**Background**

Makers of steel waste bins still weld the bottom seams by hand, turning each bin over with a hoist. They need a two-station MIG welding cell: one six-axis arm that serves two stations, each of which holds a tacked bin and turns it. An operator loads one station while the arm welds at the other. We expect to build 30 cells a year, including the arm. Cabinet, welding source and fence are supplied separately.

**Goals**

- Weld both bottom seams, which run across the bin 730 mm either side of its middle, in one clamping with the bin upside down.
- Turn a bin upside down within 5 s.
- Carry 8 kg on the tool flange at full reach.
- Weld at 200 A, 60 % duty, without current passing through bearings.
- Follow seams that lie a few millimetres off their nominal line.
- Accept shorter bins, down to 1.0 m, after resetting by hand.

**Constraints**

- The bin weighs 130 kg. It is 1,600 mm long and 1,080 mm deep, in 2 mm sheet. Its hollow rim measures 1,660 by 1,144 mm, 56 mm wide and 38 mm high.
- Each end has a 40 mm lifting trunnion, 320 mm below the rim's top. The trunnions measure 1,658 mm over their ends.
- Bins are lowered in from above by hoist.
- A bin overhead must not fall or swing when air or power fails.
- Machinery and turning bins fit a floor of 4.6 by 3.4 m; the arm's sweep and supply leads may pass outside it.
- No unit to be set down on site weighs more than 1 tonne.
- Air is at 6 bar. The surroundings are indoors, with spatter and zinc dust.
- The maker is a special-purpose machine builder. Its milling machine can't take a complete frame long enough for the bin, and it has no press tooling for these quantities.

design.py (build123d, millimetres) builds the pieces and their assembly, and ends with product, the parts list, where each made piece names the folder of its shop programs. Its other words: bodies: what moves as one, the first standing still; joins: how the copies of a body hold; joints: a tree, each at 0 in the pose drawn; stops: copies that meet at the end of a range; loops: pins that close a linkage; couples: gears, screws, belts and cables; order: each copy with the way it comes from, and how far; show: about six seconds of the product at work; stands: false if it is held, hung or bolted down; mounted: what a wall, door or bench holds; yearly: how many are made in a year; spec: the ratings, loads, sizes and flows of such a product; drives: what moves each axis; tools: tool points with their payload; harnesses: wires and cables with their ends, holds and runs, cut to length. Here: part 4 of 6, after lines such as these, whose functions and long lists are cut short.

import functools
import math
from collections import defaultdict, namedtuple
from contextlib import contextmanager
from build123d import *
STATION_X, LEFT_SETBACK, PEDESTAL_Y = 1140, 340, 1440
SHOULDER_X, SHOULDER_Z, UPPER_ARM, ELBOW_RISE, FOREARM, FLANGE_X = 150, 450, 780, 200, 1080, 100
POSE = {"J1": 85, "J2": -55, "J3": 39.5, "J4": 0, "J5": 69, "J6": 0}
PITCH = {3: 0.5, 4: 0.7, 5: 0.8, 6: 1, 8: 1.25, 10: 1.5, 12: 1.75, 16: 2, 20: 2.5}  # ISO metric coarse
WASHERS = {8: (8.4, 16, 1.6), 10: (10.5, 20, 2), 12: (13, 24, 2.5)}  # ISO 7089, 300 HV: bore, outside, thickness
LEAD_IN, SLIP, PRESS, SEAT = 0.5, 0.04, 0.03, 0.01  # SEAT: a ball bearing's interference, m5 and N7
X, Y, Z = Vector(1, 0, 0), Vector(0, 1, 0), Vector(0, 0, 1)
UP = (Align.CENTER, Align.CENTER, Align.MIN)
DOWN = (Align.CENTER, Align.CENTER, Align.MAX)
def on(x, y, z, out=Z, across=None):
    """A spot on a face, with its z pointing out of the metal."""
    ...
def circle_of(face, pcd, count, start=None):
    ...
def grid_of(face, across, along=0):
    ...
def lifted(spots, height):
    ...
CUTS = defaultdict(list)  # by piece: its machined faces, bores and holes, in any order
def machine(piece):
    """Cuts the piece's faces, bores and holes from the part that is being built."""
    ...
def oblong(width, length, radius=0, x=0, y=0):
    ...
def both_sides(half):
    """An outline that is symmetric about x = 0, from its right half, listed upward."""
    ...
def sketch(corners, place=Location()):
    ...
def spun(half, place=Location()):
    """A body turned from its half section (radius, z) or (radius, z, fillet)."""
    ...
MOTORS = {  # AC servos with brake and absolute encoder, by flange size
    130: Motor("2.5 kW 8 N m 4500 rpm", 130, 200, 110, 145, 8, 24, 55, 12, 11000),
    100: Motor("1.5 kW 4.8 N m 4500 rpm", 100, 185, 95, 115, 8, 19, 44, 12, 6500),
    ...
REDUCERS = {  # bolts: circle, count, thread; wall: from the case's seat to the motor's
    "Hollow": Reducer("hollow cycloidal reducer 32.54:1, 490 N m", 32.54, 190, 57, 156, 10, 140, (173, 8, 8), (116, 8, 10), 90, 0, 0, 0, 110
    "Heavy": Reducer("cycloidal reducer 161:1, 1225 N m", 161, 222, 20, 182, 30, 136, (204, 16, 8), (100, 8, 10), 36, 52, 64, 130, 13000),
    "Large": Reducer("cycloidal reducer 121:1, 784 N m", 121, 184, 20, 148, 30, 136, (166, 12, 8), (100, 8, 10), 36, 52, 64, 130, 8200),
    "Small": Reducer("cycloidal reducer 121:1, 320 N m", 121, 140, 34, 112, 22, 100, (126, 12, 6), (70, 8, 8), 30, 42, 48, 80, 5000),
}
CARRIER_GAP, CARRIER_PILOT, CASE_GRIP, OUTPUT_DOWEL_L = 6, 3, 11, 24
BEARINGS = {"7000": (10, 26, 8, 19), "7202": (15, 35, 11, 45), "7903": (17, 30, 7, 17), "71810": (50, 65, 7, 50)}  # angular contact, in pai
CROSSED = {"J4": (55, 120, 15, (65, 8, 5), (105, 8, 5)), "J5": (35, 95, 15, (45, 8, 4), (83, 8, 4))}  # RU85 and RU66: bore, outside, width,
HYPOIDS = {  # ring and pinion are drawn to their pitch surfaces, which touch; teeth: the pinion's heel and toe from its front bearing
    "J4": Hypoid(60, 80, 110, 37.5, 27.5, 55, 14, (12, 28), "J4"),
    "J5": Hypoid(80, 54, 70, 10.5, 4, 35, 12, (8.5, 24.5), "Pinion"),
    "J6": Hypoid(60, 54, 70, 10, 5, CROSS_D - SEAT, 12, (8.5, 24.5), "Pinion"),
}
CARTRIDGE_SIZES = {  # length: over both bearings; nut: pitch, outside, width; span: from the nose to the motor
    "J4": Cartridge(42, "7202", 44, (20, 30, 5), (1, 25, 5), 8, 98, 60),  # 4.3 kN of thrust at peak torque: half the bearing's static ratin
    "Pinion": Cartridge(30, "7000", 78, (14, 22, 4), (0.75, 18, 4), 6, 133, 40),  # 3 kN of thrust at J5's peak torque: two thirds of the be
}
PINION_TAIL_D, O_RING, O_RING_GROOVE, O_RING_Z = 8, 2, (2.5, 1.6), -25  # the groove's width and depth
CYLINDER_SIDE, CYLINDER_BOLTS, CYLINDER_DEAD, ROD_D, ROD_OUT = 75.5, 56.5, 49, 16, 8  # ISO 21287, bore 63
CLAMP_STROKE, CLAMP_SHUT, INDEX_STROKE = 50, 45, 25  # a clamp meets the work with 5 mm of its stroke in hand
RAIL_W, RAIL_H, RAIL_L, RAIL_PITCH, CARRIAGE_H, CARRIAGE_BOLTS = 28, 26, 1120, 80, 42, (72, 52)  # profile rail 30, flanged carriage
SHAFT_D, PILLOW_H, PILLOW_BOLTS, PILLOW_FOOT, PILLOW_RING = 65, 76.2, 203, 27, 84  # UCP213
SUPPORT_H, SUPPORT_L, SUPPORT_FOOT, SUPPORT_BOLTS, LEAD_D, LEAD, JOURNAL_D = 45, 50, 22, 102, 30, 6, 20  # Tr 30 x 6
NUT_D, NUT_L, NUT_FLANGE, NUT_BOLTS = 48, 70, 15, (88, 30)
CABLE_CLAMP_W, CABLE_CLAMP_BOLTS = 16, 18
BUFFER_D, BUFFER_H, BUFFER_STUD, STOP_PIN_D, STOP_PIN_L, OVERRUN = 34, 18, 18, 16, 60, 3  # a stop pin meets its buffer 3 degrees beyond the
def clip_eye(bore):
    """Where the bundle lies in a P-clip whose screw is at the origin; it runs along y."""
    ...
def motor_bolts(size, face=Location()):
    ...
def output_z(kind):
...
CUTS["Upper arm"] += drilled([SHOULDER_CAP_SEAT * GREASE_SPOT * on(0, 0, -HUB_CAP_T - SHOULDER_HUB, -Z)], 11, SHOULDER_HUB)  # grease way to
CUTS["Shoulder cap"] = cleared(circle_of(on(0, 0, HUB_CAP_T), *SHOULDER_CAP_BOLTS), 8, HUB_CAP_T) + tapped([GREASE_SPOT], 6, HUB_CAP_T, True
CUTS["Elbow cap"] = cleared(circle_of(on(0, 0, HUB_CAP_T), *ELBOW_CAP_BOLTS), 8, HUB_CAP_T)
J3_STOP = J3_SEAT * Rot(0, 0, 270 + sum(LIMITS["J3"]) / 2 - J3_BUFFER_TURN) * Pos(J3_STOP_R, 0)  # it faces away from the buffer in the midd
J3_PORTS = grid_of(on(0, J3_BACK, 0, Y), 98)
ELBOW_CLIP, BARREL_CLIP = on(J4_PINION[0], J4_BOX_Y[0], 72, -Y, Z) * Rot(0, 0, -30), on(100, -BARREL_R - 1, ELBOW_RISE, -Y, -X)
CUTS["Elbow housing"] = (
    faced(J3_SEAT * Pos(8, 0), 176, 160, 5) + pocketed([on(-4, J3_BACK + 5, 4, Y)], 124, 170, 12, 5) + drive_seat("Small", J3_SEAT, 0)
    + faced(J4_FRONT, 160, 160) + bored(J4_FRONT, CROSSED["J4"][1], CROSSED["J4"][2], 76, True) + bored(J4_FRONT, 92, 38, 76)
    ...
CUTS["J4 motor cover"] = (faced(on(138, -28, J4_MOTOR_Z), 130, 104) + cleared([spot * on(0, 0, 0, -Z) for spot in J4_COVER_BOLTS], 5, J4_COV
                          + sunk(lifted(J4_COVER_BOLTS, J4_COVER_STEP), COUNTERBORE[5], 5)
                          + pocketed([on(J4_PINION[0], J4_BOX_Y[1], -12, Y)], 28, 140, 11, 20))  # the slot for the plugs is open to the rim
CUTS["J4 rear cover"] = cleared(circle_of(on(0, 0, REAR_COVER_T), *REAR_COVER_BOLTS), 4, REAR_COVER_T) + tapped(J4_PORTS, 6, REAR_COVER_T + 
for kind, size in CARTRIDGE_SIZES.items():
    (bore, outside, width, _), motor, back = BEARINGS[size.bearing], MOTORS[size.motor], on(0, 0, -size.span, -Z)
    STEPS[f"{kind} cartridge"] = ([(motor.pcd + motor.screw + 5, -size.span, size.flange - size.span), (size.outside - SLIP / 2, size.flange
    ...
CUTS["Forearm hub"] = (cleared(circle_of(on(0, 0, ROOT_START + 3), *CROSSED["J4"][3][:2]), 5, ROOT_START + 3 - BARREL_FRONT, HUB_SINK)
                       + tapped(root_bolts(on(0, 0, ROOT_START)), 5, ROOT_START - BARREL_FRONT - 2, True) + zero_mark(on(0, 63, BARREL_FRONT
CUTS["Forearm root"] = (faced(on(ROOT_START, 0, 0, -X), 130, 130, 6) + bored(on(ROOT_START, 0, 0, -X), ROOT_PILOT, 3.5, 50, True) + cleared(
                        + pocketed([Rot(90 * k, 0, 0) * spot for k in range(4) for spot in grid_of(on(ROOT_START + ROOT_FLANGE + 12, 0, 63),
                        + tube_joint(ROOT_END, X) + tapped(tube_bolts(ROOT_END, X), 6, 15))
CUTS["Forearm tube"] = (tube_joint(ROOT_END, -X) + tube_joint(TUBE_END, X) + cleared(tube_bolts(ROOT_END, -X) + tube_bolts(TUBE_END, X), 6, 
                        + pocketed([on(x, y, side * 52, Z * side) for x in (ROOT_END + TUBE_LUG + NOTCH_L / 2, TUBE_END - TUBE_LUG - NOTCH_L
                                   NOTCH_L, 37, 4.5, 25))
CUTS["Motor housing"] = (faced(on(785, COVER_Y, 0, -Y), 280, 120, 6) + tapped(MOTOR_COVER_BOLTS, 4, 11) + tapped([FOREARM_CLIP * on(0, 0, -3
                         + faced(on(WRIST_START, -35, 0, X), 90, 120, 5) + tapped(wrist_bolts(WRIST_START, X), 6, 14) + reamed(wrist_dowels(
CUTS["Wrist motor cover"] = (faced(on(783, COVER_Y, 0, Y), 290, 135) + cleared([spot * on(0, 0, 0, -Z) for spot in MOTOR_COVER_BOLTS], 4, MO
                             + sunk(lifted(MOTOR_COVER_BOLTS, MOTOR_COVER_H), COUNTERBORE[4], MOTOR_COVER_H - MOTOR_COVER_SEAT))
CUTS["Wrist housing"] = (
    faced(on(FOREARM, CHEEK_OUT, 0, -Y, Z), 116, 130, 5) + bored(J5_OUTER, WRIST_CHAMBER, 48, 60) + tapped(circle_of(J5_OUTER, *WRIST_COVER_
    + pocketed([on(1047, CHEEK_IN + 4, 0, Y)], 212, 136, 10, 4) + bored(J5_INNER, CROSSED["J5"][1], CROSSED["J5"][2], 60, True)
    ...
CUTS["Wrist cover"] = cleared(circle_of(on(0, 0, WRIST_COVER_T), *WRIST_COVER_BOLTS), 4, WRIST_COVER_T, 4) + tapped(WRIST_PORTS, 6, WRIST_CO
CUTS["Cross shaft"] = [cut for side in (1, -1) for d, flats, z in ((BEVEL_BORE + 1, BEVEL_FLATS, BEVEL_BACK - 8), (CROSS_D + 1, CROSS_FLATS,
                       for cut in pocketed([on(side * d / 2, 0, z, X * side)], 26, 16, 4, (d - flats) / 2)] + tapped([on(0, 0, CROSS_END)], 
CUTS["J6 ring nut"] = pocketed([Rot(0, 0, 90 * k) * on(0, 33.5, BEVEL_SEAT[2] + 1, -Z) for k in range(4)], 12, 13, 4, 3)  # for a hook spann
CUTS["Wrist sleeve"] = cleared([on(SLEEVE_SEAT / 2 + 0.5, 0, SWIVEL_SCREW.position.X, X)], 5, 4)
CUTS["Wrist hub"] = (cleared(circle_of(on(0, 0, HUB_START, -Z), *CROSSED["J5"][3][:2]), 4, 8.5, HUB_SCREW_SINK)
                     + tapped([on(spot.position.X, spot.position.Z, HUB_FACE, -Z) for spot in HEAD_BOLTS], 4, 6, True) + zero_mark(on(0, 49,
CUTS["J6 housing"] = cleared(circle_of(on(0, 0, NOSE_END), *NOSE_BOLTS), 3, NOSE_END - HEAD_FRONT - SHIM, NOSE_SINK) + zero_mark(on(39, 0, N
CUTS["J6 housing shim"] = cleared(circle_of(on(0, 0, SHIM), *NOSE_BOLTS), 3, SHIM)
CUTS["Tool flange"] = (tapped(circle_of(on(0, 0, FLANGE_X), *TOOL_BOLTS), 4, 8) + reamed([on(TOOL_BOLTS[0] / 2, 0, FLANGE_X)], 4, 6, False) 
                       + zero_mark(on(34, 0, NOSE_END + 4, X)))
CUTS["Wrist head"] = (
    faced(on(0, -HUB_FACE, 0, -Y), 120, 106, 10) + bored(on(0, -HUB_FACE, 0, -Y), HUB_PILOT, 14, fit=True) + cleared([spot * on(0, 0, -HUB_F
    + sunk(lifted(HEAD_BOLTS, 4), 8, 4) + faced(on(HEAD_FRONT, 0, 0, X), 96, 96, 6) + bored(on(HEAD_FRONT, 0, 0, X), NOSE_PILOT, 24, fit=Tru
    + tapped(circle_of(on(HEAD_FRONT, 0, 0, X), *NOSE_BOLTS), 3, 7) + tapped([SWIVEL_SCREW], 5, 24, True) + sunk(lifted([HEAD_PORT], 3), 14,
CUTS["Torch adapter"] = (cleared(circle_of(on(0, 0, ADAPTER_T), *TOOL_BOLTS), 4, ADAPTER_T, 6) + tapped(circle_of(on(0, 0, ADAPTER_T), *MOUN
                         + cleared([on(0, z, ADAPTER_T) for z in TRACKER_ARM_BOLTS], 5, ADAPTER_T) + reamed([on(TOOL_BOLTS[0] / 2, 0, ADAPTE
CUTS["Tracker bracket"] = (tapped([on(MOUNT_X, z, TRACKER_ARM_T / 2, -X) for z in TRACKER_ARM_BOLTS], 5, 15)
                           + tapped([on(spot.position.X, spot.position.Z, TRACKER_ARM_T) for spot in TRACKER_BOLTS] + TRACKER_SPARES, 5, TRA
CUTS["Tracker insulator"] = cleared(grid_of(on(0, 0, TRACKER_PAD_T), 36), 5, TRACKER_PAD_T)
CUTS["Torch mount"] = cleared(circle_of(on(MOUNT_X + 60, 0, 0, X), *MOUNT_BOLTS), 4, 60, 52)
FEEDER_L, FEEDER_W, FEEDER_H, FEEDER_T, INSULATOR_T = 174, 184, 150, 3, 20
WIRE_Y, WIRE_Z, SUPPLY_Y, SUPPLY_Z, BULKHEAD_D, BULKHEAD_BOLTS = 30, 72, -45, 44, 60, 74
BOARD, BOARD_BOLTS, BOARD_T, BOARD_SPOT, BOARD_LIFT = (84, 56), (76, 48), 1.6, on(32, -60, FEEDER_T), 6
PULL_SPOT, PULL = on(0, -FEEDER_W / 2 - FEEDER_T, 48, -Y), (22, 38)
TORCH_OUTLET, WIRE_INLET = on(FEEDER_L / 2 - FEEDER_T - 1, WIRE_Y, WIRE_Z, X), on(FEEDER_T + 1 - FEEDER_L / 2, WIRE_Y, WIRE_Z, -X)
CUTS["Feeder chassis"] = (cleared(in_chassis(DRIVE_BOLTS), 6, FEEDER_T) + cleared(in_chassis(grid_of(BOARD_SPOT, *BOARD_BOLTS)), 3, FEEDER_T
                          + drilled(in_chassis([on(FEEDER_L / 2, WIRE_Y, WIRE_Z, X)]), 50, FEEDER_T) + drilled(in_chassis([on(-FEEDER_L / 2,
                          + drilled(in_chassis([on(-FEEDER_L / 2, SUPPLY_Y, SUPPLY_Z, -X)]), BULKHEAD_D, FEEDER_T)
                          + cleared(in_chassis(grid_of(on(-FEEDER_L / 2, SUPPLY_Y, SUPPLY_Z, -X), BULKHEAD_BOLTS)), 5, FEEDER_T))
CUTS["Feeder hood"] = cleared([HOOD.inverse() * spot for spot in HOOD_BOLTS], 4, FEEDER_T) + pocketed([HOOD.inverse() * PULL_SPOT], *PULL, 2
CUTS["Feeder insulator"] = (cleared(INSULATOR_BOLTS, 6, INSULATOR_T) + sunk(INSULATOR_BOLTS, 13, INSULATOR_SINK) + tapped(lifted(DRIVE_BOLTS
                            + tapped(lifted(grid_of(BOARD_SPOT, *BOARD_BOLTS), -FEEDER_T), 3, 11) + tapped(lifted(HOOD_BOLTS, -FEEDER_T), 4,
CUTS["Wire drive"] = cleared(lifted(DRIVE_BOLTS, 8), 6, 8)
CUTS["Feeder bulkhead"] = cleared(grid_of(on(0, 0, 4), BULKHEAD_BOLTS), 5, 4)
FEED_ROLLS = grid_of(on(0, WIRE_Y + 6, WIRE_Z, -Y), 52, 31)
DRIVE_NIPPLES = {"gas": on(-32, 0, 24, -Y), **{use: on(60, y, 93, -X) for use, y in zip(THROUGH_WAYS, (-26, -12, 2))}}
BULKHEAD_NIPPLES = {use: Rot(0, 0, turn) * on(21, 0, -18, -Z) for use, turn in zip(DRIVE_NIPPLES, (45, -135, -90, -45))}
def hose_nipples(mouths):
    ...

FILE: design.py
def make_feeder_chassis():
    return bent("Feeder chassis")


def make_feeder_hood():
    return bent("Feeder hood")


def make_hood_pull():
    with BuildPart() as pull:
        extrude(sketch(oblong(PULL[0] + 6, PULL[1] + 6, 3)), 2)
        extrude(sketch(oblong(PULL[0] - 0.4, PULL[1] - 0.4, 2)), -12)
        extrude(sketch(both_sides([(PULL[0] / 2 - 0.3, -FEEDER_T - 4), (PULL[0] / 2 + 0.5, -FEEDER_T - 0.2)]), on(0, 0, 0, -Y)), 5, both=True)  # barbs
        extrude(sketch(oblong(PULL[0] - 2.4, PULL[1] - 2.4, 1), Pos(0, 0, 2)), -13, mode=Mode.SUBTRACT)
    return pull.part


def make_feeder_bulkhead():
    with BuildPart() as socket:
        extrude(sketch(oblong(BULKHEAD_BOLTS + 14, BULKHEAD_D + 6, 20)), 4)
        Cylinder(BULKHEAD_D / 2 - 0.5, 24)
        hose_nipples(BULKHEAD_NIPPLES)
        machine("Feeder bulkhead")
    return socket.part


def make_wire_drive():
    with BuildPart() as drive:
        extrude(sketch(oblong(112, 80, 6, 0, WIRE_Y + 12), Pos(0, 0, FEEDER_T)), 8)
        extrude(sketch(oblong(150, 112, 6, 0, 64), on(0, WIRE_Y + 6, 0, -Y)), 10, Y)  # roll plate
        with Locations(on(0, WIRE_Y + 16, 60, Y)):  # worm gearbox
            Cylinder(32, 36, align=UP)
        with Locations(on(-32, 62, 112, X)):  # motor and encoder
            Cylinder(25, 70, align=UP)
        with Locations((-24, 16, FEEDER_T + 8)):  # gas valve
            Box(32, 24, 26, align=UP)
        with Locations(TORCH_OUTLET):
            Cylinder(20, 30, align=DOWN)
        with Locations((75.5, -6, 85)):  # air and water enter the torch's connector here
            Box(15, 58, 16, align=UP)
        hose_nipples(DRIVE_NIPPLES)
        with Locations(WIRE_INLET):
            Cylinder(8, 36, align=DOWN)
        with Locations(*grid_of(on(0, WIRE_Y + 2, 106), 52)):  # pressure adjusters
            Cylinder(8, 34, align=UP)
        for spot in FEED_ROLLS:
            add(spun([(0, 0), (4.98, 0), (4.98, 12), (8, 12), (8, 16), (0, 16)], spot))
        machine("Wire drive")
    return drive.part


def make_feed_roll():
    with BuildPart() as roll:
        add(spun([(5, 0), (15, 0), (15, 5), (14, 6), (15, 7), (15, 12), (5, 12)]))
    return roll.part


def make_feeder_board():
    with BuildPart() as board:
        extrude(sketch(oblong(*BOARD)), BOARD_T)
        with GridLocations(*BOARD_BOLTS, 2, 2):
            Hole(1.6)
    return board.part


# ================================================================ pieces
BLUE, YELLOW, BLACK, STEEL, ALLOY = "#1236c4 paint", "#f4c81e paint", "black paint", "mild steel S235", "aluminium 6061-T6"
PIECES = {}


def made(material, finish, names):
    for name in names.split(", "):
        PIECES[name] = {"folder": name.lower().replace(" ", "_"), "material": material, "finish": finish}


def thread(male, d, pitch, spot, length):
    return {"male": male, "d": d, "pitch": pitch, "from": list(spot.position), "to": list((spot * Pos(0, 0, -length)).position)}


def bought(sold_as, *parts, threads=(), **more):
    """One unit, and its parts as (piece, material, finish, grams)."""
    for name, material, finish, grams in parts:
        taps = [thread(False, cut.size, PITCH[cut.size], cut.spot, cut.depth) for cut in CUTS[name] if cut.kind == "tap"]
        PIECES[name] = {"bought": sold_as, "material": material, "finish": finish, "grams": grams, "threads": [*taps, *threads], **more}


made(STEEL, BLUE, "Pedestal runner, Pedestal sole, Column wall, Pedestal rib, Pedestal top, Cross foot, Bed beam, Cross member, Beam cap, Rail pad, Head pad, "
                  "Screw plate, Stock foot, Tail shell, Valve shell, Head shell, Stock rib, Tail top, Head top")
made(STEEL, BLACK, "Nut fork, Bearing spacer, Bridge post, Bridge plate, Pin guide, Fixture plate, Fixture shelf, Shelf gusset, Fixture rib, Clamp post, "
                   "Clamp lever, Clamp pad, Rim side bar, Rim end bar, Rim lug, Side dog, End dog, Connector plate, Dress stay")
made(STEEL, "blackened steel", "Locator, Clamp link, Clevis")
made("copper", "copper", "Earth pad, Earth link")  # their seats on the posts, the fixture plate and the spindle are masked, and stay bare
made("steel C45", "blackened steel", "Tail shaft, Shaft cap, Index collar, Index pin, Head spindle, Fixture hub, J6 housing, Cable pipe")
made("alloy steel 42CrMo4", "bright steel", "J1 pinion, J1 centre gear, Pinion cartridge, J4 cartridge, Pinion spacer, J4 spacer, "
                                            "Wrist hub, Cross shaft, Cross spacer, Wrist sleeve, Tool flange, J6 ring nut")  # cut from bar that comes hardened and tempered, 30 HRC
made("stainless steel 304", "bright steel", "Pinion shim, J4 shim, J4 gear shim, J5 gear shim, J6 housing shim")
made("cast iron", BLACK, "Head bracket")
made("cast iron", "#47484c paint", "Base")
made("cast iron", YELLOW, "Turret")
made("aluminium A356", YELLOW, "Upper arm, Elbow housing, Forearm root, Forearm tube, Motor housing, Wrist housing, Wrist head, "
                               "Shoulder guard, J4 motor cover, Wrist motor cover")  # solution treated and aged to T6 before machining
made(ALLOY, YELLOW, "Shoulder cap, Elbow cap, J4 rear cover, Forearm hub, Wrist cover")
made(ALLOY, "aluminium", "Torch adapter, Tracker bracket")
made("acetal (POM)", "black plastic", "Tracker insulator")
made("phenolic laminate", "#7a4426 plastic", "Feeder insulator, Hub insulator, Bolt bush, Brush insulator, Union insulator")
made("aluminium 5052-H32", "#1b94e6 paint", "Feeder chassis, Feeder hood")
made("FR4", "green plastic", "Feeder board")
for size, motor in MOTORS.items():
    bought(f"AC servo motor {size} flange, 200 V {motor.rating}, with 24 V brake and absolute encoder",
           (f"Servo {size} stator", "steel", BLACK, 0.55 * motor.grams), (f"Servo {size} rotor", "steel", "bright steel", 0.25 * motor.grams),
           (f"Servo {size} brake", "steel", BLACK, 0.16 * motor.grams), (f"Servo {size} encoder", "PBT-GF30", "#c0281e plastic", 0.04 * motor.grams))
for kind, reducer in REDUCERS.items():
    bought(reducer.name, *((f"{kind} reducer {part}", "bearing steel 100Cr6", finish, share * reducer.grams)
                           for part, finish, share in (("case", "blackened steel", 0.29), ("carrier", "blackened steel", 0.67), ("input", "bright steel", 0.04))))
for axis, (bore, outside, width, _, _) in CROSSED.items():
    bought(f"bolted crossed roller bearing {bore} x {outside} x {width}, sealed",
           *((f"{axis} bearing {ring} ring", "bearing steel 100Cr6", "bright steel", share * {"J4": 1000, "J5": 620}[axis]) for ring, share in (("inner", 0.4), ("outer", 0.6))))
for axis, grams in (("J4", 950), ("J5", 130), ("J6", 230)):
    bought(f"hypoid reducer set {HYPOIDS[axis].ratio}:1, ring gear {HYPOIDS[axis].outer}, lapped pair",
           (f"{axis} ring gear", "case-hardening steel 16MnCr5", "grey steel", grams), (f"{axis} hypoid pinion", "case-hardening steel 16MnCr5", "bright steel", 75))
    size = CARTRIDGE_SIZES[HYPOIDS[axis].cartridge]
    PIECES[f"{axis} hypoid pinion"]["threads"] = [thread(True, BEARINGS[size.bearing][0], size.nut[0], on(0, 0, 1 - size.length), 1 - size.length - pinion_tail(size))]
for kind, size in CARTRIDGE_SIZES.items():
    bore, (pitch, outside, width) = BEARINGS[size.bearing][0], size.nut
    bought(f"slotted lock nut DIN 981 M{bore}x{pitch}", (f"{kind} nut", "steel", "blackened steel", {"J4": 11, "Pinion": 5}[kind]), threads=[thread(False, bore, pitch, on(0, 0, width), width)])
    PIECES[f"{kind} O-ring"] = {"bought": f"ORING {size.outside - 3}x{O_RING}"}
for number, (bore, outside, width, grams) in BEARINGS.items():
    bought(f"angular contact ball bearing {number}, {bore} x {outside} x {width}, greased", *((f"Bearing {number} {ring} ring", "bearing steel 100Cr6", "bright steel", grams / 2) for ring in ("inner", "outer")))
for name, size in (("Set screw", "ISO4026 M5x8"), ("Grub screw", "ISO4026 M10x10"), ("Stud", "ISO4026 M10x30"), ("Hexagon bolt", "ISO4017 M20x60"), ("Washer", "ISO7089 M20"),
                   ("Small washer", "ISO7089 M6"), ("Lock nut", "ISO7040 M5"), *((f"Hard washer M{m}", f"ISO7089 M{m}") for m in WASHERS)):
    PIECES[name] = {"bought": size, "finish": "blackened steel"}
bought("shim ring DIN 988, 17 x 24 x 0.5", ("Shim ring", "spring steel", "bright steel", 0.9))
bought("hardened dowel pin ISO 8734, 16 x 60", ("Stop pin", "bearing steel 100Cr6", "blackened steel", 94))
bought("clamp coupling 8 to 14, keyed", ("J4 coupling", "steel", "blackened steel", 120))
bought("clamp coupling 8 to 8, keyed", ("Wrist coupling", "steel", "blackened steel", 95))
bought("bevel gear module 1.5, 48 teeth, hardened", ("Cross bevel gear", "case-hardening steel 16MnCr5", "grey steel", 210))
bought("bevel gear module 1.5, 40 teeth, hardened", ("Flange bevel gear", "case-hardening steel 16MnCr5", "grey steel", 130))
bought("eye bolt DIN580 M10", ("Eye bolt", "steel", "zinc steel", 110), threads=[thread(True, 10, 1.5, Location(), 17)])
bought("stop buffer 34 x 18, steel core in a urethane sleeve, stud M12", ("Buffer", "steel", "black rubber", 80), threads=[thread(True, 12, 1.75, Location(), BUFFER_STUD)])
bought("sealing screw M6 with bonded seal", ("Grease plug", "steel", "zinc steel", 4), threads=[thread(True, 6, 1, Location(), 6)])
bought("profile rail 30, 1120 long, with two flanged carriages, 38 kN", ("Rail", "bearing steel", "ground steel", 5000), ("Carriage", "bearing steel", "grey steel", 1100),
       ("Carriage end cap", "acetal (POM)", "#b02820 plastic", 25))
bought("screw support block, bore 20, 45 high, with angular contact bearings", ("Screw support", "steel", "blackened steel", 2300), ("Support inner ring", "bearing steel", "bright steel", 220))
bought("trapezoidal lead screw Tr30x6 with flange nut, ends machined", ("Lead screw", "steel C45", "blackened steel", 4200), ("Lead nut", "phosphor bronze", "blackened steel", 1100))
PIECES["Lead screw"]["threads"] = [thread(True, LEAD_D, LEAD, on(0, 0, LEAD_L), LEAD_L)]
PIECES["Lead nut"]["threads"] = [thread(False, LEAD_D, LEAD, on(0, 0, NUT_L), NUT_L)]
bought("pillow block UCP213, shaft 65, 76.2 high, bolts 203 apart", ("Pillow block", "cast iron", "#1d2420 paint", 4800), ("Pillow inner ring", "bearing steel", "blackened steel", 900))
for use, stroke in (("Clamp", CLAMP_STROKE), ("Index", INDEX_STROKE)):
    bought(f"compact air cylinder 63 x {stroke}, inside thread M10, with pilot-operated check fittings and a reed switch",
           (f"{use} cylinder", ALLOY, "aluminium", 600 + 7 * stroke), (f"{use} rod", "stainless steel 304", "chrome", 250), (f"{use} switch", "PA6", "black plastic", 2))
bought("pneumatic solenoid valve 5/2, G1/4, 24 V DC 3 W, with fittings", ("Valve", ALLOY, "aluminium", 260))
bought("rotary air union, two ways and four slip rings, bore 65, on its own bearings", ("Union housing", ALLOY, BLACK, 600), ("Union rotor", ALLOY, BLACK, 900))
bought("sprung earth brush 400 A in its holder", ("Earth brush", "brass C360", "brass", 700))
bought("waste bin 1600 x 1100, galvanised, tack welded", ("Bin", "galvanised steel DX51D", "zinc steel", 130000), prop=True)
bought("heavy-duty panel socket, 40 poles, in a bulkhead housing size 16B", ("Base socket", "PC", "grey plastic", 220))
bought("battery box 6 V with four alkaline C cells", ("Battery box", "ABS", "black plastic", 340))
bought("water-cooled robot MIG torch 350 A, neck 22 degrees, on a collision mount with rotary joint", ("Torch swivel", ALLOY, BLACK, 300),
       ("Torch mount", ALLOY, "#303134 paint", 900), ("Torch boot", "PA6", "black plastic", 350), ("Neck nut", "brass C360", "chrome", 40),
       ("Torch neck", "copper", BLACK, 280), ("Gas nozzle", "copper", "chrome", 110), ("Contact tip", "copper", "copper", 25))
bought("laser seam tracker 24 V 8 W", ("Tracker", ALLOY, BLACK, 480), ("Tracker lid", ALLOY, "#b5362c paint", 55), ("Spatter shield", "brass C260", "brass", 140))
bought("four-roll wire drive with gear motor 24 V 65 W, encoder, gas valve, and a torch connector with ways for gas, air and water", ("Wire drive", "PA6-GF30", "black plastic", 2600), ("Feed roll", "tool steel O1", "bright steel", 65))
bought("welding bulkhead socket 350 A with eight control pins and four ways for gas, air and water", ("Feeder bulkhead", "PA6-GF30", "black plastic", 260))
bought("serrated earthing lock washer DIN 6798, 6.4 x 11", ("Earth lock washer", "spring steel", "zinc steel", 0.4))
bought("large washer ISO7094 M6, 22 x 2", ("Large washer", "mild steel", "zinc steel", 5.4))
bought("snap-in recessed pull 22 x 38, for 3 mm sheet", ("Hood pull", "PA6", "black plastic", 4))
bought("spacer sleeve 3.2 x 6 x 6", ("Board spacer", "PA6", "white plastic", 0.2))

# ================================================================ putting it together
PLACES, BODIES, BENCHES = defaultdict(list), defaultdict(list), [[]]
JOINS, JOINTS, COUPLES, DRIVES, STOPS, LOOPS, ANCHORED, SPOTS = [], [], [], [], [], [], [], {}


def point(frame, x=0, y=0, z=0):
    return [round(v, 3) for v in (frame * Pos(x, y, z)).position]


def heading(frame, way=Z):
    return [round(v, 6) for v in (frame * Pos(way)).position - frame.position]


def put_unit(parts, way, travel):
    """One step of the order; parts are (piece, body, place), and their copies' names come back."""
    names = []
    for piece, body, place in parts:
        PLACES[piece].append(place)
        names.append(f"{piece}-{len(PLACES[piece])}")
        BODIES[body].append(names[-1])
        SPOTS[names[-1]] = place
    BENCHES[-1].append({"put": names, "from": way, "travel": travel})
    return names


def put(piece, body, frame, spots=(Location(),), way=Z, travel=80, singly=False, **joins):
    """Copies of a piece at spots of a frame; way is in the piece's own coordinates; joins as weld=[copies]."""
    sides = defaultdict(list)
    for k, spot in enumerate(spots):
        sides[(*heading(frame * spot, way), k * singly)].append((piece, body, frame * spot))
    names = [name for side, parts in sides.items() for name in put_unit(parts, list(side[:3]), travel)]
    JOINS.extend([name, other, kind] for kind, others in joins.items() for name in names for other in others)
    return names


@contextmanager
def aside(name, way, travel):
    """What is put inside is built on the bench first, and then fitted as one."""
    BENCHES.append([])
    yield
    steps = BENCHES.pop()
    BENCHES[-1] += [{"group": name, "steps": steps}, {"put": [f"@{name}"], "from": way, "travel": travel}]


def screws(m, length, body, frame, spots, deep=14):
    """Screws go in with thread locker, which also seals the holes that open into grease. deep: how far the seat lies under what stands round it."""
    PIECES[f"Screw M{m}x{length}"] = {"bought": f"ISO4762 M{m}x{length}", "finish": "blackened steel"}
    return put(f"Screw M{m}x{length}", body, frame, spots, travel=length + deep, singly=True)


def screws_on_washers(m, length, body, frame, spots, deep=14):
    put(f"Hard washer M{m}", body, frame, spots, travel=deep + 10)
    return screws(m, length, body, frame, lifted(spots, WASHERS[m][2]), deep)


def plugs(body, frame, spots):
    put("Grease plug", body, frame, spots, travel=10)


def stop_pins(body, frame, spots, seat, tight_in):
    return put("Stop pin", body, frame, lifted(spots, -seat), travel=seat + 2, press=tight_in)


def dowels(d, length, body, frame, spots, tight_in):
    PIECES[f"Dowel {d}x{length}"] = {"bought": f"ISO2338 {d}x{length}"}
    return put(f"Dowel {d}x{length}", body, frame, lifted(spots, -length / 2), travel=length + 2, press=tight_in)


def locating_pins(d, length, body, frame, spots, tight_in):
    """A round dowel, or a pilot on the frame's axis, centres a piece. A diamond pin at the last spot sets its turn and forgives their distance."""
    *round_spots, spot = spots
    if round_spots:
        dowels(d, length, body, frame, round_spots, tight_in)
    toward = (spot.inverse() * (round_spots or [Location()])[0]).position
    name = f"{'Collared diamond' if round_spots else 'Diamond'} pin {d}x{length}"
    bought(f"hardened diamond locating pin {d} x {length}" + ", with collar" * bool(round_spots), (name, "steel", "ground steel", round(d * d * length / 200, 1)))
    put(name, body, frame * spot * Rot(0, 0, math.degrees(math.atan2(toward.Y, toward.X))) * Pos(0, 0, -length / 2), travel=length + 2, press=tight_in)


def seal(size, body, place, seat, way=Z):
    name = "Lip seal {}x{}x{}".format(*size)
    bought("shaft seal {} x {} x {} NBR".format(*size), (name, "rubber NBR", "black rubber", size[1] / 3))
    put(name, body, place, way=way, travel=45, press=seat)


def clip(bore, body, place):
    """A P-clip and its screw; gives the hold for a harness."""
    bought(f"cushioned P-clip {bore}, for M6", (f"Cable clip {bore}", "steel", "zinc steel", bore))
    name, = put(f"Cable clip {bore}", body, place, travel=20)
    screws(6, 12, body, place, [Pos(0, 0, 2)])
    return {"by": name, "at": point(place * clip_eye(bore)), "along": heading(place * clip_eye(bore))}


def cable_clamp(bore, body, place):
    """A clamp and its two screws, for a bundle that the arm moves; gives the hold for a harness."""
    bought(f"cushioned cable clamp {bore}, for two M6", (f"Cable clamp {bore}", "steel", "blackened steel", bore))
    name, = put(f"Cable clamp {bore}", body, place, travel=20)
    screws(6, 12, body, place, grid_of(Pos(0, 0, 2), 0, CABLE_CLAMP_BOLTS))
    return {"by": name, "at": point(place * clip_eye(bore)), "along": heading(place * clip_eye(bore))}

def ball_bearing(number, outer_body, inner_body, place, way, seat):
    outer, inner = put_unit([(f"Bearing {number} outer ring", outer_body, place), (f"Bearing {number} inner ring", inner_body, place)], heading(place, way), 70)
    JOINS.append([outer, seat[0], "press"])
    return [inner]


def joint(name, kind, carrier, body, place, **more):
    JOINTS.append({"name": name, "type": kind, "on": carrier, "moves": body, "at": point(place), "axis": heading(place), **more})


SERVOS, EARTH_STUDS = {}, {}


def earth_stud(name, place, outside=True):
    put("Earth lock washer", "floor", place, travel=10)
    EARTH_STUDS[name], = screws(6, 12, "floor", place, [Pos(0, 0, 0.7)])
    if outside:
        CLIPS[f"{name} earth"] = clip(8, "floor", place * EARTH_CLIP)


def servo(axis, size, body, place):
    parts = [(f"Servo {size} {part}", f"{axis} rotor" if part == "rotor" else body, place) for part in ("stator", "rotor", "brake", "encoder")]
    SERVOS[axis] = (size, place, put_unit(parts, heading(place, -Z), MOTORS[size].reach + 5))
    joint(f"{axis} rotor", "hinge", body, f"{axis} rotor", place)
    return SERVOS[axis][2]


def servo_screws(size, body, place):
    motor = MOTORS[size]
    screws(motor.screw, {8: 25, 6: 20, 5: 25, 3: 20}[motor.screw], body, place, motor_bolts(size, on(0, 0, -motor.flange, -Z)))


def cycloidal(kind, follower, axis, housing, link, seat, carrier_seat):
    """All gearing is packed with grease; the faces of its flanges and covers are closed with sealant, which is no piece"""
    _, carrier, gear = put_unit([(f"{kind} reducer case", housing, seat), (f"{kind} reducer carrier", link, carrier_seat), (f"{kind} reducer input", follower, seat)], heading(seat), 70)
    locating_pins(REDUCERS[kind].output_bolts[2], OUTPUT_DOWEL_L, link, carrier_seat, output_dowels(kind, on(0, 0, output_z(kind) + CARRIER_PILOT)), [carrier])
    screws(REDUCERS[kind].case_bolts[2], 25, housing, seat, case_bolts(kind, on(0, 0, CASE_GRIP)))
    COUPLES.append({"follows": follower, "drive": axis, "ratio": REDUCERS[kind].ratio, "between": [gear, carrier], "unit": True})


def coaxial_drive(kind, axis, housing, casting_copy, link, seat, carrier_seat):
    reducer = REDUCERS[kind]
    back = seat * Pos(0, 0, -reducer.wall)
    cycloidal(kind, f"{axis} rotor", axis, housing, link, seat, carrier_seat)
    seal((reducer.sleeve, reducer.seal, 7), housing, back * Pos(0, 0, 8), casting_copy, -Z)
    servo(axis, reducer.motor, housing, back)
    servo_screws(reducer.motor, housing, back)


def drive(axis, by, rated, peak, speed, **more):
    DRIVES.append({"joint": axis, "by": by[:2], "rated": rated, "peak": peak, "speed": speed, **more})


# ---------------------------------------------------------------- the positioners
def fit_bed(hand, station, turn):
    """Each beam gets its pads and is milled alone. Both are then clamped by their pads to a flat table, and the feet are welded on."""
    feet = put("Cross foot", "floor", station, [Pos(0, y) for y in (TUBE / 2, BED_L / 2, BED_L - TUBE / 2)])
    ANCHORED.extend(feet)
    beams = []
    for side in (-1, 1):
        line = station * Pos(side * GAUGE / 2, 0)
        with aside(f"{hand} beam {len(beams) + 1}", [0, 0, 1], 80):
            beam = put("Bed beam", "floor", line * on(0, CAP_T, 1.5 * TUBE, Y) * Rot(0, 0, turn), way=Y if turn else -Y, weld=feet)
            put("Beam cap", "floor", line, [on(0, CAP_T, 1.5 * TUBE, -Y), on(0, BED_L - CAP_T, 1.5 * TUBE, Y)], weld=beam)
            put("Rail pad", "floor", line * Pos(0, RAIL_Y, 2 * TUBE), weld=beam)
            put("Head pad", "floor", line * Pos(0, BED_L - STOCK_Y, 2 * TUBE), weld=beam)
        beams += beam
    put("Cross member", "floor", station * on((TUBE - GAUGE) / 2, BED_L - STOCK_Y - 120, 1.5 * TUBE, X), way=Y, travel=130, weld=beams)
    put("Screw plate", "floor", station * Pos(0, 0, TUBE), weld=feet[:2])
    for k, spot in enumerate(BED_CLIPS[:2 if turn else 3]):  # the empty station's tailstock needs the longer loop
        CLIPS[f"{hand} bed {k}"] = clip(16, "floor", SPOTS[beams[not turn]] * spot)


def weld_stock(body, middle, foot_z, shells, top):
    foot = put("Stock foot", body, middle * Pos(0, 0, foot_z))
    walls = []
    for turn, piece in zip((0, 180), shells):
        half = middle * Rot(0, 0, turn) * Pos(0, 0, foot_z + PLATE_T)
        walls += put(piece, body, half, way=-Y, weld=foot + walls)
        put("Stock rib", body, half, [on(side * STOCK_W / 2, (side * RIB_T - STOCK_RIB_PITCH) / 2, 0, Y * -side, X * side) for side in (1, -1)], X, weld=foot + walls[-1:])
    return foot, put(top, body, middle * Pos(0, 0, STOCK_TOP - PLATE_T), weld=walls)


def fit_valve(body, seat):
    valve, = put("Valve", body, seat, travel=30)
    screws(4, 30, body, seat, [cut.spot for cut in CUTS["Valve"]])
    return valve


def switch_spot(side, short, lead):
    """A switch in a groove on one side of its cylinder, over the piston when that is short of the front by so much."""
    return on(12, side * (CYLINDER_SIDE / 2 - 3), -28 - short, Y * side, lead)


def fit_cylinder(use, name, body, place, out, stroke, switch_at, work=None):
    """work: the two copies that meet before the piston reaches the end of its stroke."""
    *parts, switch = put_unit([(f"{use} cylinder", body, place), (f"{use} rod", name, place * Pos(0, 0, out)), (f"{use} switch", body, place * switch_at)], heading(place, -Z), 70)
    screws(8, 30, body, place, grid_of(on(0, 0, PLATE_T), CYLINDER_BOLTS, CYLINDER_BOLTS))
    joint(name, "slide", body, name, place, range=[-out, stroke - out])
    STOPS.extend({"joint": name, "at": end, "between": pair or parts[::-1]} for end, pair in ((-out, None), (stroke - out, work)))
    drive(name, parts, 1870, 1870, 100)  # bore 63 at 6 bar
    return parts[0], switch


AIR = defaultdict(dict)  # by stock: its valves, union and cylinders


def fit_fixture(stock, fixed, body, end, axis, opening):
    """Union, hub, fixture and clamp cylinders on a shaft; end: the stock's frame, axis: the turned fixture's."""
    union = end * Pos(0, UNION_Y, AXIS_Z)
    AIR[stock]["union"] = put_unit([("Union housing", fixed, union), ("Union rotor", body, axis * Pos(0, UNION_Y, 0))], heading(end, Y), 160)
    put("Grub screw", body, axis * on(0, UNION_Y + 51, (SLIP - SHAFT_D) / 2 - 10, -Z), travel=28)
    screws(6, 16, fixed, union, [cut.spot for cut in CUTS["Union housing"]])
    hub = put("Fixture hub", body, axis * on(0, HUB_Y, 0, Y), travel=100)
    dowels(16, HUB_BOSS, body, axis, [on(0, HUB_PIN_Y, 0, X)], hub)
    put("Hub insulator", body, axis * on(0, FIXTURE_Y, 0, Y))
    with aside(f"{stock} fixture", heading(end, Y), 60):
        web = put("Fixture plate", body, axis * on(0, FIXTURE_FACE, 0, -Y))
        shelf = put("Fixture shelf", body, axis * Pos(0, SHELF_Y, SHELF_Z), weld=web)
        put("Shelf gusset", body, axis, [on(x, FIXTURE_Y, SHELF_Z, X) for x in (-FIXTURE_W / 2, FIXTURE_W / 2 - RIB_T)], -X, weld=web + shelf)
        put("Fixture rib", body, axis * on(-RIB_T / 2, FIXTURE_Y, SHELF_Z, X), way=-X, weld=web + shelf)
        put("Clamp post", body, axis, [on(x - CLAMP_T / 2, 0, 0, X) for x in (-CLAMP_X, CLAMP_X)], Y, weld=shelf)
    face, locator_y = axis * on(0, FIXTURE_FACE, 0, Y), FIXTURE_FACE + LOCATOR_T
    put("Bolt bush", body, face, circle_of(Location(), *HUB_BOLTS))
    screws_on_washers(12, 50, body, face, circle_of(Pos(0, 0, BUSH_RIM), *HUB_BOLTS))
    if fixed == "floor":
        link, = put("Earth link", body, face * Rot(0, 0, -EARTH_LINK_TURN))
        screws_on_washers(10, 25, body, SPOTS[link], [cut.spot for cut in CUTS["Earth link"]])
    ledges = grid_of(on(0, LEDGE_Y, LEDGE_Z), 2 * CLAMP_X)
    put("Earth pad", body, axis, ledges)
    screws(6, 12, body, axis, lifted(ledges, 3))
    locating_pins(8, 40, body, axis * on(0, FIXTURE_FACE, TRUNNION_Z, Y, -X), LOCATOR_DOWELS, web)
    put("Locator", body, axis * on(0, locator_y, TRUNNION_Z, -Y), way=-Z)
    screws(10, 45, body, axis, grid_of(on(0, locator_y, TRUNNION_Z, Y), LOCATOR_BOLTS))
    for side, mark in ((1, "A"), (-1, "B")):
        name, front = f"{stock} clamp {mark}", axis * on(side * CLAMP_X, ROD_PIN[0], SHELF_Z, Z, X * -side)
        work = None if opening else [f"Clamp lever-{len(PLACES['Clevis']) + 1}", f"Rim end bar-{len(PLACES['Locator'])}"]
        AIR[stock][side] = fit_cylinder("Clamp", name, body, front, CLAMP_SHUT - opening, CLAMP_SHUT if work else CLAMP_STROKE, switch_spot(-side, CLAMP_STROKE - CLAMP_SHUT, -Z), work)
        rod_end = front * Pos(0, 0, ROD_OUT + CLAMP_SHUT - opening)
        AIR[stock][mark] = put("Clevis", name, rod_end)
        screws(10, 60, name, rod_end, [Pos(0, 0, CLEVIS_L - 22 - CLEVIS_SINK)])


def fit_clamps(stock, body, axis, opening):
    """Each lever hangs on its rod's clevis and, by two links, on the post."""
    rod, post = Vector(ROD_PIN[0], ROD_PIN[1] - opening), Vector(*POST_PIN)
    gap = post - rod
    tilt = math.atan2(gap.Y, gap.X) + math.acos((LEVER_ARM ** 2 + gap.length ** 2 - LINK_L ** 2) / (2 * LEVER_ARM * gap.length))
    knee = rod + Vector(math.cos(tilt), math.sin(tilt)) * LEVER_ARM
    for side, mark in ((1, "A"), (-1, "B")):
        name, plane = f"{stock} clamp {mark}", axis * on(side * CLAMP_X, 0, 0, X)
        lever = plane * Pos(rod) * Rot(0, 0, math.degrees(tilt))
        link = plane * Pos(post) * Rot(0, 0, math.degrees(math.atan2((knee - post).Y, (knee - post).X)))
        with aside(f"{name} lever", heading(axis), 70):
            arm = put("Clamp lever", f"{name} lever", lever * Pos(0, 0, -CLAMP_T / 2))
            put("Clamp pad", f"{name} lever", lever * on(RIM_Y + 2 - ROD_PIN[0], RIM_TOP - ROD_PIN[1], 0, X, -Z), way=-Y, weld=arm)
        dowels(PIN_D, CLEVIS_W, name, lever, [Location()], AIR[stock][mark])
        cheek = CLAMP_T / 2 + LINK_GAP
        links = put("Clamp link", f"{name} links", link, [on(0, 0, cheek), on(0, 0, -cheek, -Z)], travel=100)
        dowels(PIN_D, CLEVIS_W, f"{name} links", link, [Location(), Pos(LINK_L, 0)], links)
        joint(f"{name} lever", "hinge", name, f"{name} lever", lever)
        joint(f"{name} links", "hinge", body, f"{name} links", link)
        LOOPS.append({"between": [f"{name} lever", f"{name} links"], "at": point(link, LINK_L), "axis": heading(link)})


def fit_tailstock(hand, station, turn, travel):
    stock, spindle, middle = f"{hand} tail", f"{hand} tail spindle", station * Pos(0, STOCK_Y)
    for x in (-GAUGE / 2, GAUGE / 2):
        rail, cars = station * Pos(x, RAIL_Y, PAD_TOP), grid_of(middle * Pos(x, 0, PAD_TOP), 0, CARRIAGE_PITCH)
        put("Rail", "floor", rail)
        screws(8, 25, "floor", rail, [Pos(0, y, RAIL_H - 12) for y in RAIL_HOLES])
        for car in cars[::-1]:
            put_unit([("Carriage", stock, car), ("Carriage end cap", stock, car)], [0, -1, 0], 450)
    lead, crank, supports = station * on(0, LEAD_Y, LEAD_Z, Y), f"{hand} lead screw", []
    with aside(crank, [0, 0, 1], 150):
        screw, nut = put_unit([("Lead screw", crank, lead), ("Lead nut", stock, lead * Pos(0, 0, NUT_Y - LEAD_Y))], [0, 0, 1], 60)
        for y, way in zip(SUPPORTS, (-1, 1)):
            support, ring = put_unit([("Screw support", "floor", station * Pos(0, y, LEAD_Z - SUPPORT_H)), ("Support inner ring", crank, station * on(0, y - SUPPORT_L / 2, LEAD_Z, Y))], [0, way, 0], 100)
            JOINS.append([ring, screw, "press"])
            supports.append(support)
    with aside(f"{stock}stock", [0, 0, 1], 200):
        foot, _ = weld_stock(stock, middle, TAIL_Z, ("Tail shell", "Valve shell") if turn else ("Valve shell", "Tail shell"), "Tail top")
        put("Nut fork", stock, station * on(0, NUT_Y + NUT_FLANGE + FORK_T, LEAD_Z, -Y), way=-Y, weld=foot)
    screws(10, 30, stock, middle, stock_bolts(TAIL_Z + PLATE_T))
    screws(8, 35, stock, station, grid_of(on(0, NUT_Y, LEAD_Z, -Y), *NUT_BOLTS))
    screws(10, 35, "floor", station, [spot for y in SUPPORTS for spot in grid_of(on(0, y, LEAD_Z - SUPPORT_H + SUPPORT_FOOT), SUPPORT_BOLTS)])
    joint(crank, "hinge", "floor", crank, lead)  # turned by a crank on its square; at a lead angle of 4 degrees it stays where it is set
    joint(f"{hand} slide", "slide", "floor", stock, lead, range=list(travel), **({} if turn else {"after": {f"{stock} clamp {mark}": -CLAMP_SHUT for mark in "AB"}}))
    COUPLES.append({"follows": f"{hand} slide", "drive": crank, "ratio": -LEAD / 360, "between": [nut, screw]})
    STOPS.extend({"joint": f"{hand} slide", "at": end, "between": [nut, support]} for end, support in zip(travel, supports) if end in SLIDE_RANGE)

    top, axis = middle * Pos(0, 0, STOCK_TOP), station * Pos(0, 0, AXIS_Z) * Rot(0, turn, 0)
    put("Bearing spacer", stock, top, grid_of(Location(), 0, PILLOW_PITCH))
    screws(12, 35, stock, top, grid_of(on(0, 0, SPACER_H - 29), SPACER_BOLTS, PILLOW_PITCH))
    with aside(f"{stock} shaft", [0, 0, 1], 100):
        put("Tail shaft", spindle, axis * on(0, SHAFT_Y, 0, Y))
        collar = put("Index collar", spindle, axis * on(0, STOCK_Y - COLLAR_W / 2, 0, Y), way=-Z, travel=180)
        dowels(16, 120, spindle, axis, [on(0, STOCK_Y, 0, X)], collar)
        for way in (-1, 1):
            block = top * Pos(0, way * PILLOW_PITCH / 2, SPACER_H)
            _, ring = put_unit([("Pillow block", stock, block), ("Pillow inner ring", spindle, block * on(0, -40, PILLOW_H, Y))], [0, way, 0], 220)
            put("Grub screw", spindle, SPOTS[ring], lifted(GRUB_SPOTS, (SHAFT_D - SLIP) / 2 + 10 - PILLOW_RING / 2), travel=14)
        cap = axis * on(0, SHAFT_Y, 0, -Y)
        put("Shaft cap", spindle, cap)
        screws(16, 40, spindle, cap, [Pos(0, 0, 14)])
    feet = grid_of(on(0, 0, SPACER_H + PILLOW_FOOT), PILLOW_BOLTS, PILLOW_PITCH)
    put("Washer", stock, top, feet, travel=10)
    put("Hexagon bolt", stock, top, lifted(feet, 3), travel=65)
    joint(spindle, "hinge", stock, spindle, axis * on(0, STOCK_Y, 0, Y))  # empty, the fixture hangs; the index pin holds it upright for loading
    with aside(f"{stock} bridge", [0, 0, 1], 240):
        posts = put("Bridge post", stock, top, [on(side * BRIDGE_W / 2, side * BRIDGE_D / 2, 0, Y * -side, X * side) for side in (1, -1)], Y)
        deck = put("Bridge plate", stock, top * Pos(0, 0, BRIDGE_H), weld=posts)
        put("Pin guide", stock, top * Pos(0, 0, BRIDGE_H), way=-Z, weld=deck)
        front = top * on(0, 0, BRIDGE_H + PLATE_T, -Z, -X if turn else X)
        AIR[stock]["index"] = fit_cylinder("Index", f"{hand} index pin", stock, front, 0, INDEX_STROKE, switch_spot(1, INDEX_STROKE, Z))
        put("Stud", f"{hand} index pin", front * Pos(0, 0, ROD_OUT + 12))
        put("Index pin", f"{hand} index pin", front * Pos(0, 0, ROD_OUT))
    screws(8, 25, stock, top, bridge_bolts(BRIDGE_T))
    CLIPS[f"{stock} low"], CLIPS[f"{stock} high"] = (clip(16, stock, middle * Rot(0, 0, turn) * spot) for spot in TAIL_CLIPS)
    CLIPS[f"{stock} lid"] = clip(14, stock, top * Pos(0, 0, -PLATE_T) * Rot(0, 0, turn) * TAIL_LID_CLIP)
    if not turn:
        CLIPS[f"{stock} front"] = clip(14, stock, top * Pos(0, 0, -PLATE_T) * TAIL_FRONT_CLIP)
    AIR[stock].update(valves=[fit_valve(stock, middle * Rot(0, 0, turn) * seat) for seat in VALVE_SEATS])
    return axis

def fit_headstock(hand, end, turn):
    name, spindle, middle = f"{hand} turn", f"{hand} head spindle", end * Pos(0, STOCK_Y)
    with aside(f"{hand} headstock", [0, 0, 1], 100):
        _, top = weld_stock("floor", middle, PAD_TOP, ("Head shell", "Head shell"), "Head top")
    screws(10, 25, "floor", middle, stock_bolts(PAD_TOP + PLATE_T))
    locating_pins(10, 24, "floor", end, grid_of(on(0, BRACKET_MIDDLE, STOCK_TOP), BRACKET_BOLTS[0]), top)
    bracket = put("Head bracket", "floor", end * Pos(0, BRACKET_MIDDLE, AXIS_Z))
    plugs("floor", SPOTS[bracket[0]], BRACKET_PORTS)
    screws(12, 40, "floor", end, grid_of(on(0, BRACKET_MIDDLE, STOCK_TOP + BRACKET_FOOT), *BRACKET_BOLTS))
    axis = end * Pos(0, 0, AXIS_Z) * Rot(0, turn, 0)
    coaxial_drive("Heavy", name, "floor", bracket, spindle, end * on(0, BRACKET_Y, AXIS_Z, Y), axis * on(0, BRACKET_Y, 0, Y))
    block = end * Pos(0, BRUSH_Y, STOCK_TOP)
    put("Brush insulator", "floor", block, way=Y)
    screws(6, 25, "floor", block, grid_of(on(0, 0, BRUSH_BLOCK[2]), BRUSH_BLOCK_BOLTS))
    brush, = put("Earth brush", "floor", block * Pos(0, 0, BRUSH_BLOCK[2]), way=Y)
    screws(6, 16, "floor", SPOTS[brush], [cut.spot for cut in CUTS["Earth brush"]])  # they end 5 mm short of the steel
    pad = end * on(0, UNION_Y - UNION_BLOCK[2], STOCK_TOP - PLATE_T / 2, Y)
    put("Union insulator", "floor", pad)  # the union's own screws end in it, 3 mm short of the steel
    screws(6, 12, "floor", pad, grid_of(Pos(0, 0, UNION_BLOCK[2] - 7), UNION_BLOCK_BOLTS))
    put("Head spindle", spindle, axis * on(0, SPINDLE_Y, 0, Y))
    screws(10, 40, spindle, axis, output_bolts("Heavy", on(0, SPINDLE_Y + SPINDLE_FLANGE_T, 0, Y)))
    joint(name, "hinge", "floor", spindle, axis * on(0, BRACKET_Y, 0, Y), range=[-180 - turn, 180 - turn])
    drive(name, SERVOS[name][2], 1030, 2550, 60, brake=True)  # bin and fixtures ask 530 N m when they lie level
    CLIPS[f"{hand} head low"], CLIPS[f"{hand} head high"] = (clip(26, "floor", middle * spot) for spot in HEAD_CLIPS)
    CLIPS[f"{hand} head lid"] = clip(14, "floor", middle * Pos(0, 0, STOCK_TOP - PLATE_T) * HEAD_LID_CLIP)
    earth_stud(f"{hand} station", middle * HEAD_EARTH)
    AIR[f"{hand} head"].update(brush=brush, valves=[fit_valve("floor", middle * VALVE_SEATS[0])])
    return axis


def load_bin(station):
    axis, level = station * Pos(0, 0, AXIS_Z), RIM_TOP + BAR_H / 2
    # The bin's rim lies on the earth pads and its trunnions in both locators, and the four clamps press the loose rim frame on it; both are listed with the head spindle
    tub = put("Bin", "right head spindle", axis * Pos(0, BED_L / 2))
    BENCHES[-1][-1] = {"put": tub, "path": [[0, 0, 360], [1400, 0, 0]]}
    with aside("rim frame", [0, 0, 1], 100):
        side = put("Rim side bar", "right head spindle", axis * on(RIM_X - BAR_SETBACK - BAR_W / 2, BAR_Y - BAR_W / 2, level, Y))
        bars = put("Rim end bar", "right head spindle", axis, [on(BAR_FROM, y, level, X) for y in (BAR_Y, BED_L - BAR_Y)], -Z, weld=side)
        put("Rim lug", "right head spindle", axis, [on(RIM_X, y + LUG_T / 2, RIM_TOP, -Y) for y in LUGS], X, weld=side)
        put("Side dog", "right head spindle", axis, [on(RIM_X - BAR_SETBACK - BAR_W, y - LUG_T / 2, RIM_TOP, Y, -X) for y in SIDE_DOGS], X, weld=side)
        for bar, y, way in zip(bars, (BAR_Y, BED_L - BAR_Y), (1, -1)):
            put("End dog", "right head spindle", axis * on(END_DOG_X - way * LUG_T / 2, y + way * BAR_W / 2, RIM_TOP, X * way, Y * way), way=X, weld=[bar])
    JOINS.append([side[0], tub[0], "rests"])
    # The clamped bin itself turns the tail fixture
    LOOPS.append({"between": ["right tail spindle", "right head spindle"], "type": "slot", "along": [0, 1, 0], "axis": [0, 0, 1], "at": point(axis, 0, FIXTURE_FACE + LOCATOR_T / 2, TRUNNION_Z)})
    STOPS.append({"joint": "right slide", "at": RIM_PLAY, "between": ["Clamp post-1", tub[0]]})


def head_end(station):
    return station * Pos(0, BED_L) * Rot(0, 0, 180)


def fit_station(hand, station, turn, travel, openings):
    fit_bed(hand, station, turn)
    ends = ((f"{hand} tail", f"{hand} tail", station, fit_tailstock(hand, station, turn, travel)), (f"{hand} head", "floor", head_end(station), fit_headstock(hand, head_end(station), turn)))
    for (stock, fixed, end, axis), opening in zip(ends, openings):
        fit_fixture(stock, fixed, f"{stock} spindle", end, axis, opening)
    if not turn:
        load_bin(station)
    for (stock, _, _, axis), opening in zip(ends, openings):
        fit_clamps(stock, f"{stock} spindle", axis, opening)


# ---------------------------------------------------------------- the pedestal and the arm
RIGHT, LEFT, PEDESTAL = Pos(STATION_X, 0), Pos(-STATION_X, LEFT_SETBACK), Pos(0, PEDESTAL_Y)
BASE = PEDESTAL * Pos(0, 0, PEDESTAL_H) * BASE_TURN
TURRET = BASE * Rot(0, 0, POSE["J1"])
ARM = TURRET * Pos(SHOULDER_X, 0, SHOULDER_Z) * Rot(0, POSE["J2"] - 90, 0)
ELBOW = ARM * Pos(UPPER_ARM, 0, 0) * Rot(0, POSE["J3"] + 90, 0)
FORE = ELBOW * Pos(0, 0, ELBOW_RISE) * Rot(POSE["J4"], 0, 0)
WRIST = FORE * Pos(FOREARM, 0, 0) * Rot(0, POSE["J5"], 0)
TOOL = WRIST * Rot(POSE["J6"], 0, 0)
CLIPS = {}


def fit_pedestal():
    runners = put("Pedestal runner", "floor", PEDESTAL, grid_of(Location(), 0, SOLE_L - RUNNER_W))
    ANCHORED.extend(runners)
    sole, walls = put("Pedestal sole", "floor", PEDESTAL * Pos(0, 0, RUNNER_H), weld=runners), []
    for turn in (0, 90, 180, 270):
        side = PEDESTAL * Rot(0, 0, turn) * Pos(0, -COLUMN / 2, SOLE_TOP)
        walls += put("Column wall", "floor", side * on(0, COLUMN_WALL, 0, -Y), weld=sole + walls[-1:] + walls[:turn == 270])
        put("Pedestal rib", "floor", side, [on((RIB_T + x) / 2, 0, 0, -X, -Y) for x in (-PEDESTAL_RIB_PITCH, PEDESTAL_RIB_PITCH)], X, weld=sole + walls[-1:])
    top = put("Pedestal top", "floor", PEDESTAL * Pos(0, 0, PEDESTAL_H - PEDESTAL_TOP_T), weld=walls)
    locating_pins(12, 30, "floor", BASE, BASE_DOWELS, top)
    earth_stud("pedestal", PEDESTAL * Pos(0, 0, RUNNER_H) * SOLE_EARTH)


def fit_shoulder():
    with aside("shoulder", [0, 0, 1], 60):
        turret = put("Turret", "turret", TURRET)
        stop_pins("turret", TURRET, [TURRET_STOP], J1_PIN_SEAT, turret)
        seal(PIPE_SEAL, "turret", TURRET * on(0, 0, DECK_Z + 33 + PIPE_SEAL[2], -Z), turret)
        with aside("J1 reducer", [0, 0, -1], 50):
            cycloidal("Hollow", "J1 gear", "J1", "turret", "floor", TURRET * J1_SEAT, BASE * J1_SEAT)
            case_screws = BENCHES[-1].pop()
            wheel = TURRET * Pos(0, 0, DECK_Z + SLEEVE_TOP - SLEEVE_PILOT)
            gear, = put("J1 centre gear", "J1 gear", wheel)
            screws(5, 16, "J1 gear", wheel, circle_of(on(0, 0, J1_FACE - 6), *SLEEVE_BOLTS))
        BENCHES[-1].append(case_screws)
        with aside("base", [0, 0, -1], 140):
            base = put("Base", "floor", BASE)
            stop_pins("floor", BASE, [BASE_STOP], J1_PIN_SEAT, base)
            put("Cable pipe", "floor", BASE * Pos(0, 0, BASE_TOP - 19), press=base)
            CLIPS["base"] = clip(TRUNK_D, "floor", BASE * BASE_CLIP)
            earth_stud("base", BASE * BASE_EARTH, outside=False)
        screws(10, 40, "floor", BASE, output_bolts("Hollow", on(0, 0, BASE_TOP - BASE_ROOF, -Z)))
    plugs("turret", TURRET, [J1_PORT, J1_SEAT * CASE_PORT, J2_PORT])
    panel = BASE * PANEL_FACE
    put("Connector plate", "floor", panel)
    screws(5, 12, "floor", panel, grid_of(PANEL_TOP, *PANEL_BOLTS))
    put("Base socket", "floor", panel * PANEL_TOP, [Pos(x, 0) for x in SOCKET_X])
    put("Battery box", "floor", panel * PANEL_TOP * Pos(BATTERY_X, 0))
    screws(4, 8, "floor", panel, lifted(UNIT_BOLTS, 4))
    CLIPS["riser"], CLIPS["deck"] = (cable_clamp(bore, "turret", TURRET * spot) for bore, spot in zip((TRUNK_D, ARM_LOOM_D), TURRET_CLIPS))
    put("Dress stay", "turret", TURRET * STAY, way=Y)
    screws(6, 16, "turret", TURRET * STAY, STAY_BOLTS)
    CLIPS["dress stay"] = cable_clamp(DRESS_D, "turret", TURRET * STAY * STAY_CLIP)
    flange = TURRET * on(0, J1_OFFSET, DECK_TOP, -Z, Y)
    joint("J1 gear", "hinge", "turret", "J1 gear", wheel)
    with aside("J1 motor", [0, 0, 1], 60):
        servo("J1", 100, "turret", flange)
        seat = flange * on(0, 0, MOTORS[100].reach, -Z)
        pinion, = put("J1 pinion", "J1 rotor", seat, way=-Z)
        put("Set screw", "J1 rotor", seat * on(0, (MOTORS[100].shaft - SLIP) / 2 + 8, PINION_L - 8, Y), travel=12)
    servo_screws(100, "turret", flange)
    COUPLES.append({"follows": "J1 rotor", "drive": "J1 gear", "ratio": J1_TEETH[1] / J1_TEETH[0], "between": [pinion, gear]})
    coaxial_drive("Large", "J2", "turret", turret, "upper arm", TURRET * J2_SEAT, ARM * on(0, J2_SEAT.position.Y, 0, -Y))
    put("Shoulder guard", "turret", TURRET, way=Z, travel=150)
    screws(6, 16, "turret", TURRET, lifted(GUARD_BOLTS, GUARD_FOOT), GUARD_L)
    put("Eye bolt", "turret", TURRET * EYE_SPOT, travel=20)
    put("Buffer", "turret", TURRET * BUFFER_SPOT, travel=BUFFER_STUD + 2)


def fit_upper_arm():
    with aside("upper arm", heading(ARM, -Y), 80):
        arm = put("Upper arm", "upper arm", ARM)
        stop_pins("upper arm", ARM, J2_STOPS, J2_PIN_SEAT, arm)
        put("Buffer", "upper arm", ARM * ELBOW_BUFFER, travel=BUFFER_STUD + 2)
    screws_on_washers(10, 40, "upper arm", ARM, output_bolts("Large", SHOULDER_CAP_SEAT * Pos(0, 0, -SHOULDER_SINK)))
    with aside("elbow", heading(ELBOW, Y), 40):
        housing = put("Elbow housing", "elbow", ELBOW)
        stop_pins("elbow", ELBOW, [J3_STOP], J3_PIN_SEAT, housing)
        plugs("elbow", ELBOW, J3_PORTS)
        CLIPS["elbow"] = cable_clamp(ELBOW_HOSE_D, "elbow", ELBOW * ELBOW_CLIP)
        CLIPS["barrel"] = cable_clamp(10, "elbow", ELBOW * BARREL_CLIP)
        coaxial_drive("Small", "J3", "elbow", housing, "upper arm", ELBOW * J3_SEAT * Rot(0, 0, 90), ARM * Pos(UPPER_ARM, 0, 0) * J3_SEAT)
    screws_on_washers(8, 35, "upper arm", ARM, output_bolts("Small", ELBOW_CAP_SEAT * Pos(0, 0, -ELBOW_SINK)))
    for piece, seat, bolts in (("Shoulder cap", SHOULDER_CAP_SEAT, SHOULDER_CAP_BOLTS), ("Elbow cap", ELBOW_CAP_SEAT, ELBOW_CAP_BOLTS)):
        put(piece, "upper arm", ARM * seat)
        screws(8, 20, "upper arm", ARM * seat, circle_of(on(0, 0, HUB_CAP_T), *bolts))
    plugs("upper arm", ARM * SHOULDER_CAP_SEAT, [GREASE_SPOT])
    CLIPS["arm low"], CLIPS["arm high"] = (cable_clamp(bore, "upper arm", ARM * spot) for bore, spot in zip((ARM_LOOM_D, ELBOW_HOSE_D), ARM_CLIPS))
    CLIPS["dress low"], CLIPS["dress high"] = (cable_clamp(DRESS_D, "upper arm", ARM * spot) for spot in DRESS_CLIPS)
